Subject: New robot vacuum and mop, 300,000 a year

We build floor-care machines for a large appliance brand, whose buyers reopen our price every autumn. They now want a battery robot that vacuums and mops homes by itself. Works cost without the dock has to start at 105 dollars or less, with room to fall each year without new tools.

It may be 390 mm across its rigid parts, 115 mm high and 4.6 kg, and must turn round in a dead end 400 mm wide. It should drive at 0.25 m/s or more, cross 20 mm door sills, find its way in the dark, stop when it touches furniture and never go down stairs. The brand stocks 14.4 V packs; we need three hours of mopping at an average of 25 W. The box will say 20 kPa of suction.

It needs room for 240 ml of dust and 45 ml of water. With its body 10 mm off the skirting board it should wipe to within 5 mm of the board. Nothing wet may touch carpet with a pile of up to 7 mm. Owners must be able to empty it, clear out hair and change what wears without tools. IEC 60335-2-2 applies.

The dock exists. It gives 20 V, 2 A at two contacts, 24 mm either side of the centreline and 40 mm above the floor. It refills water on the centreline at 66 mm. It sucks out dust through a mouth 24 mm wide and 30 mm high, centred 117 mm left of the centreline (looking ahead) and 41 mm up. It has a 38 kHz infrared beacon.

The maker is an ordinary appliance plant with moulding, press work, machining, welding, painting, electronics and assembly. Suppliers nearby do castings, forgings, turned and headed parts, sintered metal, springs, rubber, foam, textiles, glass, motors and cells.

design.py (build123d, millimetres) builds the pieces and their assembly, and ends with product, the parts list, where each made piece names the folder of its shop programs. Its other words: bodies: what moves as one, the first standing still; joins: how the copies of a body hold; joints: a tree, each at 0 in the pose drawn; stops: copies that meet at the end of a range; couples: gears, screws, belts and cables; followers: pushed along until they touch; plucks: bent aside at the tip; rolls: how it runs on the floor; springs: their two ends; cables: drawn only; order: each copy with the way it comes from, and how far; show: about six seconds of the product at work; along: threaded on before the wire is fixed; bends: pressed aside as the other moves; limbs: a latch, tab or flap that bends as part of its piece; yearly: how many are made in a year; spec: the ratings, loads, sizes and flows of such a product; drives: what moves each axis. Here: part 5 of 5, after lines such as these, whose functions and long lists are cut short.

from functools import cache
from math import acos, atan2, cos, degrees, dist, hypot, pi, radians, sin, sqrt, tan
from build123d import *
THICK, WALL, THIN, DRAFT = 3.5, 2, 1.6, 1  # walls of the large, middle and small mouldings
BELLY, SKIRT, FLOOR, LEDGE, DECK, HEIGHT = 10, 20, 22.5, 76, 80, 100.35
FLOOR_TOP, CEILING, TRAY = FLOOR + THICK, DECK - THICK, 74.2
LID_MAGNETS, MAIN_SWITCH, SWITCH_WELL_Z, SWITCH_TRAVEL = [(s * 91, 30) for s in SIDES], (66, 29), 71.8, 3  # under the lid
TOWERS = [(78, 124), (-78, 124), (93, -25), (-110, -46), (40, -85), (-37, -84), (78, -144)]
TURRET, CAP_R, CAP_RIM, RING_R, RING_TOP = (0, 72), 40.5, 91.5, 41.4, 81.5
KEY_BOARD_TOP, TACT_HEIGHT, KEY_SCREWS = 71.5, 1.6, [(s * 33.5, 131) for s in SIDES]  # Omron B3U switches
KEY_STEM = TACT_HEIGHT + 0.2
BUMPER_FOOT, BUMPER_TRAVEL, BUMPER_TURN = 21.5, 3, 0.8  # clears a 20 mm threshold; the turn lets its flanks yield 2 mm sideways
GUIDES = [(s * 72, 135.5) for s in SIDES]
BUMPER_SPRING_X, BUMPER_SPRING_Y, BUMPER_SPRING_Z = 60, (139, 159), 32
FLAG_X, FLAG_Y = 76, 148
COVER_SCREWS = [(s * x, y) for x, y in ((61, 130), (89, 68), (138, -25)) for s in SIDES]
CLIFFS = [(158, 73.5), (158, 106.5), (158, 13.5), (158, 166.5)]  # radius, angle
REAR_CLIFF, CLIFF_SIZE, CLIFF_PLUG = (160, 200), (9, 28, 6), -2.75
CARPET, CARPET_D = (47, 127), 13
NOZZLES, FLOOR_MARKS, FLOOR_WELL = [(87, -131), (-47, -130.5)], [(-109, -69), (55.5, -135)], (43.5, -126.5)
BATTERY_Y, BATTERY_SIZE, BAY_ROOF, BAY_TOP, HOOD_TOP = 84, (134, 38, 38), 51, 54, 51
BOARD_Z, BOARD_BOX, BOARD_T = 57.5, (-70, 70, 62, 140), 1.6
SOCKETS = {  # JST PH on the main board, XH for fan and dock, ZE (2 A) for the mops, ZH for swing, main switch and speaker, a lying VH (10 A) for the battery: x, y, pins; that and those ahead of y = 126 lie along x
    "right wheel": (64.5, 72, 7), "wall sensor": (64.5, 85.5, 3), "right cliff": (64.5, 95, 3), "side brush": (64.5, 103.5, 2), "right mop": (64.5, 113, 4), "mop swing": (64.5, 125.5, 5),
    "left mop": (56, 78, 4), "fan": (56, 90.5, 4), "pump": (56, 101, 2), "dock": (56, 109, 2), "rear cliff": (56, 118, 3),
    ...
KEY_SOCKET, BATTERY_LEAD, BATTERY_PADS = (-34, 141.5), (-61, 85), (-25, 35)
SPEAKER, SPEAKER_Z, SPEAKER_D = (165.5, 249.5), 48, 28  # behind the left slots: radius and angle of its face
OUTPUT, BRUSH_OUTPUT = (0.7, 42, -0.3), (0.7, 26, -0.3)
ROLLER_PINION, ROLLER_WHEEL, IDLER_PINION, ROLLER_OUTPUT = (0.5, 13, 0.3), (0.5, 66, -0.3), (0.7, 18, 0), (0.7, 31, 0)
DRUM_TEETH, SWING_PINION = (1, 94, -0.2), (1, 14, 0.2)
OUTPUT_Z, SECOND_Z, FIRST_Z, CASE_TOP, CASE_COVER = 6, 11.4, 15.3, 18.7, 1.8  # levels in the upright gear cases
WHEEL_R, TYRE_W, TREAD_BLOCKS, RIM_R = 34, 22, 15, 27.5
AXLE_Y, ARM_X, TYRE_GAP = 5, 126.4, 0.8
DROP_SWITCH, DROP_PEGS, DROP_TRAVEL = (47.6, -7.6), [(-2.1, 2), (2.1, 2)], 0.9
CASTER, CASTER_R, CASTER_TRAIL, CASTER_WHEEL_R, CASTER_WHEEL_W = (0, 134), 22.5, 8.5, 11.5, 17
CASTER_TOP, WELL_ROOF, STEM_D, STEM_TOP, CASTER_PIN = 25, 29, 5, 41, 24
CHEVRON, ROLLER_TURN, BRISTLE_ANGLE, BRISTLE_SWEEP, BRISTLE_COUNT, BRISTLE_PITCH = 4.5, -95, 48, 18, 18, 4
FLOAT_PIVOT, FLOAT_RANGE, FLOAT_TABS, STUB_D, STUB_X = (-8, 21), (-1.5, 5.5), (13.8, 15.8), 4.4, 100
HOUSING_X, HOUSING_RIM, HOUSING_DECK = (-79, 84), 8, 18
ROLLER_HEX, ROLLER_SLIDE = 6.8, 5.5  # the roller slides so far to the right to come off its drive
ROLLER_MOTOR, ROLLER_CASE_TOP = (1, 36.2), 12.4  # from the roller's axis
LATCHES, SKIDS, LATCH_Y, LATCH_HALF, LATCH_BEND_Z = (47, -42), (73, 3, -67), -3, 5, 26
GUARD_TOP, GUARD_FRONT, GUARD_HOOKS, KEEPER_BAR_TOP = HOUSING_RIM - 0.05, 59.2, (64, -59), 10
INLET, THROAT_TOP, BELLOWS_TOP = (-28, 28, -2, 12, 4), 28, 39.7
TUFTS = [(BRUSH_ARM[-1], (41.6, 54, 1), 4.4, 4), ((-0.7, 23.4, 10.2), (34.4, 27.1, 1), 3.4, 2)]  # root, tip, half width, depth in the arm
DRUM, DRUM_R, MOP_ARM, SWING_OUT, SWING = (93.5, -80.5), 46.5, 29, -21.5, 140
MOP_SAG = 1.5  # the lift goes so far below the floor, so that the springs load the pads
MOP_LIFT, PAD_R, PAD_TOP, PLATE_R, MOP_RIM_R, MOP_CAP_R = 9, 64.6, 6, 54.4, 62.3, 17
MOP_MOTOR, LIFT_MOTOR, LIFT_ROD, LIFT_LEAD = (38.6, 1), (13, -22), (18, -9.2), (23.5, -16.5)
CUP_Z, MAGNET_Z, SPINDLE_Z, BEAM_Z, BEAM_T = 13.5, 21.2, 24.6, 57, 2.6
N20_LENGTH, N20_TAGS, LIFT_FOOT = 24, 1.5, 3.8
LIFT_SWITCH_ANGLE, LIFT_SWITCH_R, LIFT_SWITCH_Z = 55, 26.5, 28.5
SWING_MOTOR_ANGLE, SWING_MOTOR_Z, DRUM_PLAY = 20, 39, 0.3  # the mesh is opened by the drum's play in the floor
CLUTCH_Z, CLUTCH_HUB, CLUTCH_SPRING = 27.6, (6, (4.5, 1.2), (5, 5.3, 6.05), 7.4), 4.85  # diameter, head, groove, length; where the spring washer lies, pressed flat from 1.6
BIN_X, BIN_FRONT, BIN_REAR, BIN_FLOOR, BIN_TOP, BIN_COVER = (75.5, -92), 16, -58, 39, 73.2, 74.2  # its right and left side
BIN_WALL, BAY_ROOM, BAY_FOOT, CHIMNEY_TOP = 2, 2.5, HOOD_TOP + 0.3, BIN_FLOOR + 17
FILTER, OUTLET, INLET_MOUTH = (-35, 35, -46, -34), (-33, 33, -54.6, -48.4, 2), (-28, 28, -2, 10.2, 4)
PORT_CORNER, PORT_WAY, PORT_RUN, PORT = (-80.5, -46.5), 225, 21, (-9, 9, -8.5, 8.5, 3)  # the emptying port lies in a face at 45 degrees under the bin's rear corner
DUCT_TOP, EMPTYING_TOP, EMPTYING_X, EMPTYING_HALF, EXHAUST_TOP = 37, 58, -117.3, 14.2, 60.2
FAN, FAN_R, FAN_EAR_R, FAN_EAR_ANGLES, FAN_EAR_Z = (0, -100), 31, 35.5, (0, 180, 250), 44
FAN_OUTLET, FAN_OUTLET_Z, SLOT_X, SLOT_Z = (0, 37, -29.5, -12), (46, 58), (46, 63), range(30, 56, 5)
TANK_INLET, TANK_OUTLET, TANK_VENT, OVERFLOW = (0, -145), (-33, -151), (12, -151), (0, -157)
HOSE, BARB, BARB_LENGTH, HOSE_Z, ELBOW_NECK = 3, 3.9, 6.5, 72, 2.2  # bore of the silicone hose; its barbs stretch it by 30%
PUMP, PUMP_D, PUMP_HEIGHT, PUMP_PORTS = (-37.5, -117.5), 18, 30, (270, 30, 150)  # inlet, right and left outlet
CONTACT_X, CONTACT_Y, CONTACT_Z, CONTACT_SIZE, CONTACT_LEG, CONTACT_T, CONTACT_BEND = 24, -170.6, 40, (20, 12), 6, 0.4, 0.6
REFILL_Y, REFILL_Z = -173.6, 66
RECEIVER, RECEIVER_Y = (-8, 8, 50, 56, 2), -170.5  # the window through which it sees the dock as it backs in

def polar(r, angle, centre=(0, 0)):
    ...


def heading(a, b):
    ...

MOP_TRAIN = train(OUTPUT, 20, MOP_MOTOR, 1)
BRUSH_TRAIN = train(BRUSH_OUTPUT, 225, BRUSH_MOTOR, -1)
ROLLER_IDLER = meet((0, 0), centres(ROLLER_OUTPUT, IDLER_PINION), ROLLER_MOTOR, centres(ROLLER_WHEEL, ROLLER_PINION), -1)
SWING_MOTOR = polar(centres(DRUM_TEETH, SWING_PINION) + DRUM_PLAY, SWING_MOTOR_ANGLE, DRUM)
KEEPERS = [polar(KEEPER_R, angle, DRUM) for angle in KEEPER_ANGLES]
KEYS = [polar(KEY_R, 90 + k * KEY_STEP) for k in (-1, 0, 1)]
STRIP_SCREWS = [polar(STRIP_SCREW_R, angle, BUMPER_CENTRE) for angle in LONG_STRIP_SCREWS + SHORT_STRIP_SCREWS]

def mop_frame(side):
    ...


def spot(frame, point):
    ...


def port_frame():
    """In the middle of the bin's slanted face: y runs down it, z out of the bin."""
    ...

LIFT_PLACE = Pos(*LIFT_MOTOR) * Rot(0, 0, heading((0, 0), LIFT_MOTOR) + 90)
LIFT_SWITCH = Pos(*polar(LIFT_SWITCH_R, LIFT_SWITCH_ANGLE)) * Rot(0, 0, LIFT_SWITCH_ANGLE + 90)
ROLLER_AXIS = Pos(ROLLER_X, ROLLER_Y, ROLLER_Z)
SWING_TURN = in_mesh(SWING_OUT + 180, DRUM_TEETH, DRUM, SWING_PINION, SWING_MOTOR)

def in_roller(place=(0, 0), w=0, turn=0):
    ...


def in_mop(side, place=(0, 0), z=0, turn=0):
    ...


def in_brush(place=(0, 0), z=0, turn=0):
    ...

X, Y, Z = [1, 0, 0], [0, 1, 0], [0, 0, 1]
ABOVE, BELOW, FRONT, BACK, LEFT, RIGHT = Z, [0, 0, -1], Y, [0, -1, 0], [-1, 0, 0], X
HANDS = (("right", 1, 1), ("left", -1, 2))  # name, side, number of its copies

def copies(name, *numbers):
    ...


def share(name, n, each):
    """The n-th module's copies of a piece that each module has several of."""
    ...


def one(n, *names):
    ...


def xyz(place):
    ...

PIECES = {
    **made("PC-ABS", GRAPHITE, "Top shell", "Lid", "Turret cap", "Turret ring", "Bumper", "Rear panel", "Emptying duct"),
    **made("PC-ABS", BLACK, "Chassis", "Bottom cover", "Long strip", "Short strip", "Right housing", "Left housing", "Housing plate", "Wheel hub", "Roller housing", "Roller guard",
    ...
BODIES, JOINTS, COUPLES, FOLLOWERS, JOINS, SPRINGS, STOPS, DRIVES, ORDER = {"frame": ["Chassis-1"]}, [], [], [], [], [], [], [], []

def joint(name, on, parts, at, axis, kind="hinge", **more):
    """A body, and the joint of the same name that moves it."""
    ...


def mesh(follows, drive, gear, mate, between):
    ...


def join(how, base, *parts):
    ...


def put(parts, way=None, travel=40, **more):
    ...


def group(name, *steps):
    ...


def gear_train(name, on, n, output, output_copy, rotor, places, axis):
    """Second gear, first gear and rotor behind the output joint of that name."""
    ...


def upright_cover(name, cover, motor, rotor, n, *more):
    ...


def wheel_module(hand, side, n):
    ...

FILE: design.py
def mop_module(hand, side, n, on):
    case, cover, motor, rotor, gear, socket, spindle, spring, beam, nut, rod, lifter, lead = one(
        n, "Mop case", "Mop cover", "Mop motor", "Mop rotor", "Mop gear", "Mop socket", "Spindle", "Mop spring", "Lift beam", "Lift nut", "Guide rod", "Lift motor", "Lift screw")
    lower, upper = (one(n, f"{place} bearing inner", f"{place} bearing outer") for place in ("Lower", "Upper"))
    plate, rim, cap, pad, keeper = one(n, "Mop plate", "Mop rim", "Mop cap", "Mop pad", "Plate magnet")
    magnet, magnet_screw, washer, top_screw = one(n, "Mop magnet", "Magnet screw", "Spindle washer", "Spindle screw")
    pins, spin, slide, lift = copies("Gear pin", n, n + 3), f"{hand} mop", f"{hand} mop spindle", f"{hand} mop lift"
    BODIES[on] += [case, cover, motor, lifter, rod, lower[1], upper[1], *one(n, "Mop case screw", "Lift switch", "Lift switch screw"), *pins, *share("Motor screw", n + 2, 2), *share("Mop cover screw", n, 3)]
    joint(spin, on, [gear, lower[0], upper[0]], in_mop(side, z=THIN + 2), Z)
    gear_train(spin, on, n + 2, OUTPUT, gear, rotor, [in_mop(side, place, FIRST_Z) for place, _ in MOP_TRAIN], Z)
    after = {"after": {"mop swing": -SWING}} if side > 0 else {}
    joint(lift, on, [beam, nut], in_mop(side, LIFT_ROD, BEAM_Z - FLOOR_TOP), Z, "slide", range=[-MOP_SAG, MOP_LIFT], **after)
    joint(f"{lift} screw", on, [lead], in_mop(side, LIFT_MOTOR, 20), Z)
    # Plate and pad pull off the socket's magnet by hand; they are listed as one body with it
    joint(slide, spin, [socket, spindle, magnet, magnet_screw, washer, top_screw, plate, rim, cap, pad, keeper], in_mop(side, z=23), Z, "slide", range=[-MOP_SAG, MOP_LIFT])
    FOLLOWERS.append({"joint": slide, "between": [washer, beam], "toward": -1})
    COUPLES.append({"follows": f"{lift} screw", "drive": lift, "ratio": -360 / 0.5, "between": [lead, nut]})
    SPRINGS.append({"copy": spring, "from": [slide, xyz(in_mop(side, z=SPINDLE_Z + 3.4 - FLOOR_TOP))], "to": [spin, xyz(in_mop(side, z=21))]})
    # 52:1 from 4 mN m at 7000 rpm; the lift's M3 screw turns 10 mN m into 25 N
    DRIVES.append({"joint": spin, "by": [motor, rotor], "rated": 0.15, "peak": 0.45, "speed": 810})
    DRIVES.append({"joint": lift, "by": [lifter, lead], "rated": 10, "peak": 25, "speed": 5})
    join("press", case, lower[1])
    join("press", cover, upper[1])
    join("glue", case, rod)
    join("press", gear, lower[0], upper[0])
    join("press", beam, nut)
    join("overmould", plate, rim)
    join("weld", plate, cap)
    join("glue", plate, keeper)
    join("glue", plate, pad)  # only the hook tape is stuck on; the pad peels off it for washing
    join("magnet", magnet, keeper)
    upright_cover(f"{hand} mop cover", cover, motor, rotor, n + 2, put(upper, BELOW), put(f"Lift switch-{n}", ABOVE), put(f"Lift switch screw-{n}", ABOVE))
    group(slide, put(socket), put(spindle, ABOVE), put(magnet, BELOW), put(magnet_screw, BELOW), put(spring, ABOVE))
    group(lift, put(beam), put(nut, BELOW))
    group(f"{hand} mop drive", put(case), put(lower, ABOVE), put([*pins, rod], ABOVE), put(gear, ABOVE), put(f"Second gear-{n + 2}", ABOVE), put(f"First gear-{n + 2}", ABOVE), put([lifter, lead], ABOVE),
          put(f"@{hand} mop cover", ABOVE), put(share("Mop cover screw", n, 3), ABOVE), put("@" + slide, BELOW, 60), put("@" + lift, ABOVE, 50), put(washer, ABOVE), put(top_screw, ABOVE))
    group(f"{hand} mop plate", put(plate), put(rim, in_place="poured"), put(keeper, ABOVE), put(cap, BELOW), put(pad, BELOW))


for hand, side, n in HANDS:
    wheel_module(hand, side, n)

joint("caster swivel", "frame", one(1, "Caster fork", "Caster top", "Caster stem", "Caster clip", "Caster pin"), (*CASTER, WELL_ROOF + 5), Z)
joint("caster wheel", "caster swivel", ["Caster wheel-1"], (0, CASTER[1] - CASTER_TRAIL, CASTER_WHEEL_R), X)
join("weld", "Caster fork-1", "Caster top-1")
join("press", "Caster top-1", "Caster stem-1")
join("snap", "Caster stem-1", "Caster clip-1")
join("snap", "Caster fork-1", "Caster pin-1")
group("caster wheel", put("Caster wheel-1"), put("Caster pin-1", RIGHT))
group("caster top", put("Caster top-1"), put("Caster stem-1", BELOW))
group("caster", put("Caster fork-1"), put("@caster top", ABOVE), put("@caster wheel", BELOW))

joint("roller float", "frame", [*one(1, "Roller housing", "Roller guard", "Guard lip", "Comb", "Bellows", "Roller cap", "Idle bearing outer", "Drive bearing outer", "Roller case", "Roller case cover", "Idler pin", "Roller motor"),
                                *copies("Comb screw", 1, 2), *share("Roller case screw", 1, 4), *copies("Roller motor screw", 1, 2)], (0, *FLOAT_PIVOT), X,
      range=list(FLOAT_RANGE), holds_by="load", lifted=True)  # the floor carries it, by the roller
joint("roller", "roller float", [*one(1, "Roller gear", "Roller pin", "Idle bearing inner", "Drive bearing inner"), *(f"{name}-{n}" for name in ("Roller half", "Roller blade", "Bristle row") for n in (1, 2))], ROLLER_AXIS, X)
joint("roller idler", "roller float", ["Roller idler-1"], in_roller(ROLLER_IDLER, 6), X)
joint("roller rotor", "roller float", ["Roller rotor-1", "Roller pinion-1"], in_roller(ROLLER_MOTOR), X)

mesh("roller idler", "roller", ROLLER_OUTPUT, IDLER_PINION, ["Roller idler-1", "Roller gear-1"])
mesh("roller rotor", "roller idler", ROLLER_WHEEL, ROLLER_PINION, ["Roller pinion-1", "Roller idler-1"])
DRIVES.append({"joint": "roller", "by": ["Roller motor-1", "Roller rotor-1"], "rated": 0.065, "peak": 0.25, "speed": 7200})  # 8.7:1 from 9 mN m
STOPS += [{"joint": "roller float", "at": end, "between": ["Roller housing-1", other]} for end, other in zip(FLOAT_RANGE, ("Bottom cover-1", "Chassis-1"))]
join("weld", "Roller half-1", "Roller half-2")
for n in (1, 2):
    join("glue", f"Roller half-{n}", f"Roller blade-{n}")
    join("press", f"Roller half-{n}", f"Bristle row-{n}")  # the staple in each root is not drawn
join("press", "Roller pin-1", "Idle bearing inner-1")
join("press", "Roller cap-1", "Idle bearing outer-1")
join("press", "Roller gear-1", "Drive bearing inner-1")
join("press", "Roller case-1", "Drive bearing outer-1")
join("glue", "Roller rotor-1", "Roller pinion-1")
join("weld", "Roller housing-1", "Roller case-1")
join("snap", "Roller housing-1", "Roller guard-1")
join("glue", "Roller housing-1", "Bellows-1")
join("glue", "Roller guard-1", "Guard lip-1")
join("glue", "Roller half-1", "Roller pin-1")
group("roller cap", put("Roller cap-1"), put(one(1, "Idle bearing inner", "Idle bearing outer"), LEFT))
radial = lambda angle: [0, *(round(v, 4) for v in polar(1, 90 + ROLLER_TURN + angle))]
group("roller", put("Roller half-1"), put("Roller pin-1", radial(180)), put("Roller half-2", radial(180)),
      *(put(f"{name}-{n}", radial(angle + 180 * (n - 1))) for name, angle in (("Roller blade", 0), ("Bristle row", BRISTLE_ANGLE)) for n in (1, 2)), put("@roller cap", RIGHT))
group("roller drive", put("Roller case-1"), put(one(1, "Drive bearing inner", "Drive bearing outer"), LEFT), put(one(1, "Roller motor", "Roller rotor"), RIGHT), put(copies("Roller motor screw", 1, 2), LEFT),
      put("Roller pinion-1", LEFT), put("Roller gear-1", LEFT), put("Idler pin-1", LEFT), put("Roller idler-1", LEFT), put("Roller case cover-1", LEFT), put(share("Roller case screw", 1, 4), LEFT))
group("guard", put("Roller guard-1"), put("Guard lip-1", BELOW))
group("roller module", put("Roller housing-1"), put("Comb-1", BELOW), put(copies("Comb screw", 1, 2), BELOW), put("Bellows-1", ABOVE), put("@roller drive", LEFT, 60))

joint("side brush", "frame", one(1, "Brush gear", "Brush hub", "Side brush", "Long tuft", "Short tuft"), in_brush(), Z)
gear_train("side brush", "frame", 5, BRUSH_OUTPUT, "Brush gear-1", "Brush rotor-1", [in_brush(place, FIRST_Z) for place, _ in BRUSH_TRAIN], Z)
DRIVES.append({"joint": "side brush", "by": ["Brush motor-1", "Brush rotor-1"], "rated": 0.05, "peak": 0.15, "speed": 840})  # 32:1 from 2.2 mN m
join("press", "Brush case-1", *share("Bush", 3, 2))
join("snap", "Brush gear-1", "Brush hub-1")
join("overmould", "Brush hub-1", "Side brush-1")
join("overmould", "Side brush-1", "Long tuft-1", "Short tuft-1")
upright_cover("brush cover", "Brush cover-1", "Brush motor-1", "Brush rotor-1", 5)
group("brush drive", put("Brush case-1"), put("Bush-5", BELOW), put("Bush-6", ABOVE), put(copies("Gear pin", 3, 6), ABOVE), put("Brush gear-1", ABOVE), put("Second gear-5", ABOVE), put("First gear-5", ABOVE),
      put("@brush cover", ABOVE), put(share("Brush cover screw", 1, 3), ABOVE))
group("side brush", put("Brush hub-1"), put("Side brush-1", in_place="poured"),
      *(put(name, xyz((Vector(tip) - Vector(root)).normalized())) for name, (root, tip, *_) in zip(("Long tuft-1", "Short tuft-1"), TUFTS)))

joint("mop swing", "frame", ["Drum-1"], (*DRUM, FLOOR + 1), Z, range=[-SWING, 0])
joint("swing pinion", "frame", ["Swing pinion-1"], (*SWING_MOTOR, CLUTCH_Z + 1), Z)
joint("swing shaft", "frame", one(1, "Swing shaft", "Clutch hub", "Clutch washer", "Clutch spring", "Clutch clip"), (*SWING_MOTOR, CLUTCH_Z + 1), Z)
mesh("swing pinion", "mop swing", DRUM_TEETH, SWING_PINION, ["Swing pinion-1", "Drum-1"])
COUPLES.append({"follows": "swing shaft", "drive": "swing pinion", "between": ["Clutch washer-1", "Swing pinion-1"], "friction": True, "ratio": 1})  # the slip clutch
DRIVES.append({"joint": "mop swing", "by": ["Swing motor-1", "Swing shaft-1"], "rated": 0.25, "peak": 0.65, "speed": 90})
STOPS += [{"joint": "mop swing", "at": end, "between": ["Drum-1", "Swing bracket-1"]} for end in (-SWING, 0)]
join("glue", "Swing shaft-1", "Clutch hub-1")  # a drop of retaining compound in the socket, none on the clutch's faces
join("snap", "Clutch hub-1", "Clutch clip-1")
for (hand, side, n), carrier in zip(HANDS, ("mop swing", "frame")):
    mop_module(hand, side, n, carrier)
group("drum", put("Drum-1"), put("@right mop drive", ABOVE), put("Mop case screw-1", BELOW))
group("swing clutch", put("Clutch hub-1"), *(put(part, ABOVE) for part in one(1, "Swing pinion", "Clutch washer", "Clutch spring")), put("Clutch clip-1", xyz((*polar(-1, SWING_TURN), 0)), 12))
group("swing drive", put("Swing bracket-1"), put(one(1, "Swing motor", "Swing shaft"), ABOVE), put(copies("Swing motor screw", 1, 2), BELOW), put("@swing clutch", BELOW))

joint("lidar", "frame", ["Lidar head-1"], (*TURRET, LEDGE), Z)
joint("fan", "frame", ["Impeller-1"], (*FAN, 60), Z)
DRIVES += [{"joint": "lidar", "by": ["Lidar base-1", "Lidar head-1"], "rated": 0.005, "peak": 0.015, "speed": 1800},
           {"joint": "fan", "by": ["Fan-1", "Impeller-1"], "rated": 0.005, "peak": 0.012, "speed": 240000}]

# A knock ahead slides the bumper back; one on a flank turns it about one guide post, and only the flag at the other trips
joint("bumper", "frame", [*one(1, "Bumper", "Front window", "Side window", "Long strip", "Short strip"), *share("Strip screw", 1, len(STRIP_SCREWS))], (0, GUIDES[0][1], BUMPER_FOOT + 1), BACK, "turn-slide",
      about=Z, range={"slide": [0, BUMPER_TRAVEL], "turn": [-BUMPER_TURN, BUMPER_TURN]}, after={"bumper.slide": round(GUIDES[0][0] * tan(radians(BUMPER_TURN)), 2) + 0.1})
STOPS += [{"joint": "bumper.slide", "at": end, "between": ["Long strip-1", "Chassis-1"]} for end in (0, BUMPER_TRAVEL)]
SPRINGS += [{"copy": f"Bumper spring-{n}", **{end: [body, [side * BUMPER_SPRING_X, y, BUMPER_SPRING_Z]] for end, body, y in zip(("from", "to"), ("frame", "bumper"), BUMPER_SPRING_Y)}} for _, side, n in HANDS]
join("glue", "Bumper-1", "Front window-1", "Side window-1")
group("bumper", put("Bumper-1"), put("Front window-1", BACK), put("Side window-1", LEFT))

# Magnets hold lid and bin down; both are pulled off by hand
joint("lid", "frame", ["Lid-1", *copies("Lid washer", 1, 2)], (0, 0, CEILING), Z, "slide", range=[0, 60], loose=True)
joint("bin", "frame", [*one(1, "Bin", "Bin cover", "Cover gasket", "Filter", "Bin flap", "Inlet flap"), *share("Bin magnet", 1, 4)], (0, -20, BIN_FLOOR), Z, "slide", range=[0, 45], loose=True, after={"lid": 60})
joint("main switch", "frame", ["Main slider-1"], (*MAIN_SWITCH, SWITCH_WELL_Z + 2), X, "slide", range=[0, SWITCH_TRAVEL], holds_by=["Main switch-1", "Main slider-1"])
join("glue", "Lid-1", *copies("Lid washer", 1, 2))
join("glue", "Top shell-1", *copies("Lid magnet", 1, 2))
join("snap", "Bin-1", "Bin cover-1")
join("glue", "Bin cover-1", "Cover gasket-1")
join("glue", "Bin-1", "Bin flap-1", "Inlet flap-1", *share("Bin magnet", 1, 4))
join("weld", "Chassis-1", "Fan duct-1", "Emptying duct-1", "Exhaust duct-1")
join("glue", "Fan duct-1", "Outlet gasket-1", "Fan gasket-1")
join("glue", "Emptying duct-1", "Port gasket-1")
join("weld", "Tank-1", "Tank lid-1")
join("press", "Elbow-2", "Dip tube-1")
join("glue", "Tank lid-1", "Vent patch-1", *copies("Elbow", 1, 2))
join("press", "Chassis-1", *copies("Nozzle", 1, 2))
join("press", "Pump sleeve-1", "Pump-1", "Chassis-1")
join("snap", "Chassis-1", "Carpet sensor-1", "Battery socket-1", *share("Cliff sensor", 1, 5))
join("glue", "Chassis-1", "Speaker-1", *share("Bin magnet", 2, 4))
join("glue", "Battery-1", *copies("Battery pad", 1, 2))
join("snap", "Rear panel-1", "Refill valve-1")
join("glue", "Rear panel-1", "Dock receiver-1", *copies("Contact", 1, 2))
join("snap", "Top shell-1", "Main switch-1")
group("lid", put("Lid-1"), put(copies("Lid washer", 1, 2), BELOW))
group("bin cover", put("Bin cover-1"), put("Cover gasket-1", BELOW))
group("bin", put("Bin-1"), put(["Bin flap-1", *share("Bin magnet", 1, 4)], BELOW), put(one(1, "Filter", "Inlet flap"), ABOVE), put("@bin cover", ABOVE))
group("tank", put("Tank lid-1"), put(["Vent patch-1", *copies("Elbow", 1, 2)], ABOVE), put("Dip tube-1", BELOW), put("Tank-1", BELOW, 60))
group("pump", put("Pump-1"), put("Pump sleeve-1", BELOW))
group("battery", put("Battery-1"), put(copies("Battery pad", 1, 2), ABOVE))
group("rear panel", put("Rear panel-1"), put(copies("Contact", 1, 2), BACK), put("Refill valve-1", BACK), put("Dock receiver-1", FRONT))
group("turret", put("Turret cap-1"), put("Turret ring-1", BELOW), put(share("Turret screw", 1, 4), BELOW))
group("top shell", put("Top shell-1"), put(copies("Lid magnet", 1, 2), ABOVE), put(one(1, "Main switch", "Main slider"), ABOVE),
      put("Key plate-1", BELOW), put("Keymat-1", BELOW), put("Key board-1", BELOW), put(copies("Key screw", 1, 2), BELOW),
      put("@turret", BELOW, 90), put(one(1, "Lidar base", "Lidar head"), BELOW, 90), put(share("Lidar screw", 1, 3), BELOW))

ORDER += [
    put("Chassis-1"), put(copies("Nozzle", 1, 2), BELOW), put(one(1, "Fan duct", "Emptying duct"), ABOVE, 60), put(one(1, "Outlet gasket", "Port gasket", "Fan gasket"), ABOVE),
    put(one(1, "Fan", "Impeller"), ABOVE), put(share("Fan screw", 1, 3), ABOVE), put("Exhaust duct-1", ABOVE, 60),
    put("@drum", ABOVE, 70), put(share("Keeper washer", 1, len(KEEPERS)), ABOVE), put(share("Keeper screw", 1, len(KEEPERS)), ABOVE), put("@swing drive", ABOVE, 60), put(copies("Bracket screw", 1, 2), ABOVE),
    put("@left mop drive", ABOVE, 70), put("Mop case screw-2", BELOW),
    put("Overflow valve-1", ABOVE), put("@tank", ABOVE, 60), put(copies("Tank screw", 1, 2), ABOVE), put("@pump", ABOVE, 60), put(["Speaker-1", *share("Bin magnet", 2, 4)], ABOVE, 60),
    put("Counterweight-1", ABOVE, 60), put(copies("Weight screw", 1, 2), BELOW),
    put([*share("Cliff sensor", 1, 5), "Carpet sensor-1", "Battery socket-1"], BELOW, 60), put("@caster", BELOW), put("Caster clip-1", LEFT, 12),
    put("@right wheel module", ABOVE, 80), put("@left wheel module", ABOVE, 80), put(share("Module screw", 1, 6), ABOVE),
    put("@brush drive", ABOVE, 70), put(copies("Brush case screw", 1, 2), BELOW),
    put(one(1, "Line laser", "Wall sensor"), ABOVE), put(share("Sensor screw", 1, 3), ABOVE), put(copies("Bumper switch", 1, 2), ABOVE), put(copies("Switch screw", 1, 2), ABOVE),
    put("Main board-1", ABOVE), put(share("Board screw", 1, 4), ABOVE),
    put("@rear panel", ABOVE, 60), put("@top shell", ABOVE, 70), put(share("Shell screw", 1, len(TOWERS)), BELOW, 60),
    put(copies("Bumper spring", 1, 2), FRONT), put("@bumper", FRONT, 180), put(one(1, "Long strip", "Short strip"), BELOW), put(share("Strip screw", 1, len(STRIP_SCREWS)), BELOW),
    put("@roller module", BELOW, 70), put("@battery", BELOW, 50), put("Bottom cover-1", BELOW), put(share("Cover screw", 1, len(COVER_SCREWS)), BELOW),
    put("@roller", path=[[ROLLER_SLIDE, 0, 0], [0, 0, -50]]), put("@guard", turn={"at": [0, GUARD_FRONT, HOUSING_RIM], "axis": X, "angle": 15}, path=[[0, -1, 0], [0, 0, -40]]),
    put("@side brush", BELOW), put("@right mop plate", BELOW), put("@left mop plate", BELOW), put("@bin", ABOVE, 60), put("@lid", ABOVE),
]

CABLES, PLUG_TOP, BEND = [], BOARD_Z + BOARD_T + 6, 3.15


def cable(d, start, *way, finish="black rubber", **more):
    """Lays a cable round corners: (x, y, z), (x, y) at the same height, or a new height; a body's name hands it over to that body."""
    corners, body = [("frame", Vector(start))], "frame"
    for step in way:
        last = corners[-1][1]
        if isinstance(step, str):
            body = step
        else:
            corners.append((body, Vector(*(*step, last.Z)[:3]) if isinstance(step, tuple) else Vector(last.X, last.Y, step)))
    legs = [(b - a).normalized() for (_, a), (_, b) in zip(corners, corners[1:])]
    through = [(*corners[0], legs[0])]
    for (body, corner), before, after in zip(corners[1:], legs, legs[1:]):
        back = BEND * d * tan(radians(before.get_angle(after) / 2))
        through += [(body, corner - before * back, before), (body, corner + after * back, after)]
    through.append((*corners[-1], legs[-1]))
    spaced = [p for before, p in zip(through, through[1:]) if (p[1] - before[1]).length > 0.3]
    CABLES.append({"d": d, "finish": finish, **more, "through": [[body, xyz(at), xyz(way)] for body, at, way in through[:1] + spaced]})


def lead(socket, d, *way, pin=0, cores=None, finish="black rubber"):
    """A cable from a plug on the main board, with a core for each of its pins unless it shares the plug."""
    x, y, pins = SOCKETS[socket]
    cable(d, (x, y + pin, PLUG_TOP), PLUG_TOP + BEND * d, *way, finish=finish, cores=cores or pins)


def lane(gap, z):
    """The way to the rear units, at a gap from the bin's bay."""
    x = BIN_X[0] + BAY_ROOM + gap
    return [(x - 8, 62), (x, 32, z), (x, -28 - gap / 2), (36 + gap / 3, BIN_REAR - gap)]


def cliff_lead(place):
    return polar(place[0] + CLIFF_PLUG, place[1])


# Rails: 14.4 V from the pack through a 10 A fuse and a P-MOSFET that the main switch closes, cables "battery" and "main switch"; 5.3 A with every drive at its rating and full suction,
# 1.7 A when mopping. The dock's 20 V, 2 A through a diode, a 3 A fuse and a MAX1873 charger that runs unless the controller stops it, cable "dock".
# 5 V, 1.2 A from a TPS5430, fed by pack or dock through diodes; 3.3 V, 1 A from a TPS562200; the lidar's 5 V and the sensors' 3.3 V are switched off in standby.
# Wheel motors (1.2 A stalled) with their encoders, mop lifts and mop swing (0.3 A): a DRV8870 each, with a sense resistor that limits the current and is read;
# cables "right wheel", "left wheel", "right mop", "left mop", "mop swing". The lifts' light barriers: cables "right lift", "left lift".
# Roller (2 A), side brush (0.4 A) and mop motors (0.9 A): a low-side MOSFET each with its diode and a shunt, by which the controller stops a jammed one; the pump (0.2 A) without a shunt;
# cables "roller", "side brush", "right mop", "left mop", "pump". Fan (2.1 A): its own driver, set by PWM, cable "fan". Speaker: a transistor stage.
# Lidar and line laser: a serial port each; the Linux module maps and plans. Cliff, wall and carpet sensors, dock receiver, bumper switches, drop switches and keys: inputs of the STM32,
# by the cables of their names. A drop switch or the power key stops all drives, and the main switch cuts their supply.
for hand, s, _ in HANDS:
    switch = (AXLE_Y + DROP_SWITCH[0], WHEEL_R + DROP_SWITCH[1] + 5)
    lead(f"{hand} wheel", 2.4, (s * 97.8, 67.3), 56, f"{hand} suspension", (s * 97.8, 58.7), pin=-2, cores=5)
    lead(f"{hand} wheel", 1.6, (s * 95, 65.5), switch[1], (s * 95, switch[0]), (s * 102.4, switch[0]), pin=5, cores=2, finish="white plastic")
    lead(f"{hand} bumper", 1.6, (s * FLAG_X, 139.5), FLOOR_TOP + 12, finish="white plastic")
    lead(f"{hand} cliff", 1.6, (s * 112, 69), (s * 124, 68, 46), (s * 149, 67), (s * 148.4, 51), 27.8, (s * 149.8, 41.1), finish="white plastic")
    lead(f"{hand} front cliff", 1.6, cliff_lead(CLIFFS[s < 0]), FLOOR + 6.5, finish="white plastic")
lead("roller", 2, (-55.5, 56), 58.5, (-32, 56), (-32, 42), "roller float", (-41, 42), finish="red plastic")
lead("side brush", 1.6, (88, 96), (98, 86, 66.5), finish="red plastic")
for k, colour in ((-1, "black"), (0, "white"), (1, "red")):  # minus, thermistor and plus, from the lying plug
    x, y = SOCKETS["battery"][0] + k * 3.96, SOCKETS["battery"][1] - 16
    cable(2, (x, y, BOARD_Z + BOARD_T + 4.5), (BATTERY_LEAD[0] + k * 2.5, BATTERY_LEAD[1]), BAY_TOP + 3, finish=f"{colour} plastic", cores=1)
lead("speaker", 1.6, (-112, 66), (-148.6, 64), (-148.6, -50), (-100, -125), polar(SPEAKER[0] - 6.8, SPEAKER[1]), SPEAKER_Z + 8, finish="white plastic")
# These two have slack enough to lay the top shell beside the robot; they are drawn short
lead("lidar", 2, polar(43.8, 131, TURRET))
lead("keys", 2.4, (-48, KEY_SOCKET[1]), (KEY_SOCKET[0] - 2.5, KEY_SOCKET[1]))
lead("laser", 2, (40, 149), 56, (27, 149))
lead("carpet", 1.6, (CARPET[0], 143), 38, CARPET, FLOOR + 6.5, finish="white plastic")
lead("wall sensor", 1.6, (112, 66.5), (124, 67, 52), (149.5, 67), (152, 43), finish="white plastic")
lead("main switch", 1.6, (62, 56), (MAIN_SWITCH[0], 44, 59), MAIN_SWITCH, SWITCH_WELL_Z - WALL - 3, finish="white plastic")
lead("fan", 2.6, *lane(8.5, 64.5), polar(17, 50, FAN), finish="red plastic")
lead("pump", 1.6, *lane(5.5, 62), (-44, -63.5), (-44, -98), 42, (-40.7, -109), finish="red plastic")
lead("dock", 1.6, *lane(5.5, 55)[:3], (47.5, -57), (47, -100, 62), (CONTACT_X, -140, 65), (CONTACT_X, -166), CONTACT_Z + 6, pin=-1, cores=1, finish="red plastic")
lead("dock", 1.6, *lane(5.5, 57.5)[:3], (49.5, -55), (49, -100, 64), (20, -128, 65), (-CONTACT_X, -140), (-CONTACT_X, -166), CONTACT_Z + 6, pin=1, cores=1)
lead("dock receiver", 1.6, *lane(8.5, 55)[:3], (52, -58), (51, -100, 66), (7.5, -138), (7.5, RECEIVER_Y + 2), RECEIVER[3] + 1.8, finish="white plastic")
lead("mop swing", 2.4, *lane(8.5, 61)[:2], (86.5, -36), (112, -41, 69), (*SWING_MOTOR, 72.6), SWING_MOTOR_Z + N20_LENGTH + N20_TAGS)
lift_tags = lambda side: [spot(mop_frame(side), LIFT_LEAD), 34.5, (*spot(mop_frame(side) * LIFT_PLACE, (5.5, 0)), FLOOR_TOP + LIFT_FOOT - 1)]
lift_switch = lambda side: [spot(mop_frame(side) * LIFT_SWITCH, (0, 6)), FLOOR_TOP + LIFT_SWITCH_Z + 6]
lead("right mop", 2, *lane(8.5, 70.5)[:2], (86.5, -30, 68.5), (96, -44), (96, -62, 72), "mop swing", (DRUM[0] + 2, DRUM[1], 71), (87, -88, 67), pin=-1.5, cores=2, finish="red plastic")
lead("right mop", 1.6, *lane(5.5, 70.5)[:2], (84, -32, 66.5), (100, -41), (100, -56, 71.5), "mop swing", *lift_tags(1), pin=1.5, cores=2)
lead("right lift", 1.6, *lane(5.5, 59.7)[:2], (83.5, -34), (84, -56, 68), "mop swing", (DRUM[0] - 2, DRUM[1] - 2), *lift_switch(1), finish="white plastic")
lead("left mop", 2, *lane(8.5, 67.5), (-47, -66.5), (-48, -100, 70), (-58, -118), (-72, -119, 67), pin=-1.5, cores=2, finish="red plastic")
lead("left mop", 1.6, *lane(5.5, 67.5), (-49, -63.5), (-52, -98, 70.5), (-62, -112), (-84, -113), *lift_tags(-1), pin=1.5, cores=2)
lead("left lift", 1.6, *lane(8.5, 58), (-20, -66.5), (-46, -67, 66.5), *lift_switch(-1), finish="white plastic")
lead("rear cliff", 1.6, *lane(5.5, 64.5), (-110, -63.5), cliff_lead(REAR_CLIFF), FLOOR + 12.5, finish="white plastic")
# Silicone hoses 3 x 5: refill valve to tank, tank to pump, pump to the two nozzles; they are pushed over the barbs, and drawn at their bore from tip to tip
PORTS, ELBOW_REACH, NOZZLE_TIP = [(*polar(5, angle, PUMP), FLOOR_TOP + PUMP_HEIGHT + BARB_LENGTH) for angle in PUMP_PORTS], 2 + BARB_LENGTH, FLOOR_TOP + BARB_LENGTH
cable(HOSE, (0, REFILL_Y + 6 + BARB_LENGTH, REFILL_Z), (0, TANK_INLET[1] - ELBOW_REACH), finish="clear")
cable(HOSE, PORTS[0], HOSE_Z, polar(ELBOW_REACH, heading(TANK_OUTLET, PORTS[0]), TANK_OUTLET), finish="clear")
cable(HOSE, PORTS[1], HOSE_Z, NOZZLES[0], NOZZLE_TIP, finish="clear")
cable(HOSE, PORTS[2], HOSE_Z, polar(6, heading(PORTS[2], NOZZLES[1]), NOZZLES[1]), (*NOZZLES[1], 45), NOZZLE_TIP, finish="clear")

LIMBS = [{"name": f"key {n}", "of": "Keymat-1", "box": [xyz((x - 4.4, y - 4.4, KEY_BOARD_TOP + KEY_STEM - 0.05)), xyz((x + 4.4, y + 4.4, DECK + 1))], "at": xyz((x, y + 4.4, DECK - 0.6)), "axis": X, "range": [0, 6.5]}
         for n, (x, y) in enumerate(KEYS, 1)]
LIMBS += [{"name": "bin flap", "of": "Bin flap-1", "box": [[PORT[0] - 3, PORT[2], -0.5], [PORT[1] + 3, PORT[3] + 3, 1.5]],
           "at": xyz(port_frame().location * Pos(0, PORT[2], 1)), "axis": xyz(port_frame().x_dir), "range": [0, 60]},
          {"name": "inlet flap", "of": "Inlet flap-1", "box": [[INLET[0] - 2, INLET[2] - 2, -0.5], [INLET[1] + 2, INLET_MOUTH[3], 1.5]], "at": [0, INLET_MOUTH[3], CHIMNEY_TOP + 0.8], "axis": LEFT, "range": [0, 80]}]
LIMBS += [{"name": f"{hand} latch", "of": "Roller guard-1", "box": [[min(x - s * 5, x + s), LATCH_Y - LATCH_HALF - 0.5, 4], [max(x - s * 5, x + s), LATCH_Y + LATCH_HALF + 0.5, LATCH_BEND_Z + 5]],
           "at": [x - s * 5, LATCH_Y, LATCH_BEND_Z + 3.35], "axis": [0, s, 0], "range": [0, 6]} for (hand, s, _), x in zip(HANDS, LATCHES)]

product = {
    "name": "Robot vacuum and mop with lidar and swinging mop",
    "yearly": 300000,
    "pieces": PIECES,
    "bodies": BODIES,
    "joins": JOINS,
    "joints": JOINTS,
    "stops": STOPS,
    "couples": COUPLES,
    "followers": FOLLOWERS,
    "springs": SPRINGS,
    "limbs": LIMBS,
    "bends": [["Bellows-1", "Bin-1"]],
    "plucks": [[row, "Comb-1"] for row in copies("Bristle row", 1, 2)],
    "drives": DRIVES,
    "rolls": {"along": Y, "wheels": [["right wheel", "Tyre-1"], ["left wheel", "Tyre-2"], ["caster wheel", "Caster wheel-1"]]},
    "cables": CABLES,
    "order": ORDER,
    "show": [
        {"move": {"roll": 200, "side brush": 720, "roller": 1440, "right mop": 540, "left mop": -540, "lidar": 1080, "fan": 1440}, "seconds": 2, "steady": True},
        {"move": {"roll": 340, "mop swing": -SWING, "side brush": 1260, "roller": 2520, "right mop": 900, "left mop": -900, "lidar": 1800, "fan": 2520}, "seconds": 1.5, "steady": True},
        {"move": {"roll": 440, "right mop lift": MOP_LIFT, "left mop lift": MOP_LIFT, "side brush": 1620, "roller": 3240, "lidar": 2340, "fan": 3240}, "seconds": 1.2, "steady": True},
        {"move": {"bumper.slide": BUMPER_TRAVEL, "lidar": 2520}, "seconds": 0.3},
        {"move": {"roll": 360, "bumper.slide": 0, "right mop lift": 0, "left mop lift": 0, "lidar": 2880}, "seconds": 1},
        {"move": {"mop swing": 0, "right mop": 1260, "left mop": -1260, "lidar": 3420}, "seconds": 1.2},
    ],
    "spec": {"size": [None, None, HEIGHT], "grams": 4100, "volts": 14.4, "watts": 25, "run_hours": 3,
             "flows": [{"of": "air", "in": [0, 8, HOUSING_DECK], "out": [sum(SLOT_X) / 2, -155, 45], "open": {"inlet flap": 80}, "bore": 10},
                       {"of": "air", "in": [-60, -20, 55], "out": [EMPTYING_X, -122, 40], "open": {"bin flap": 60}, "bore": 14}]},
}
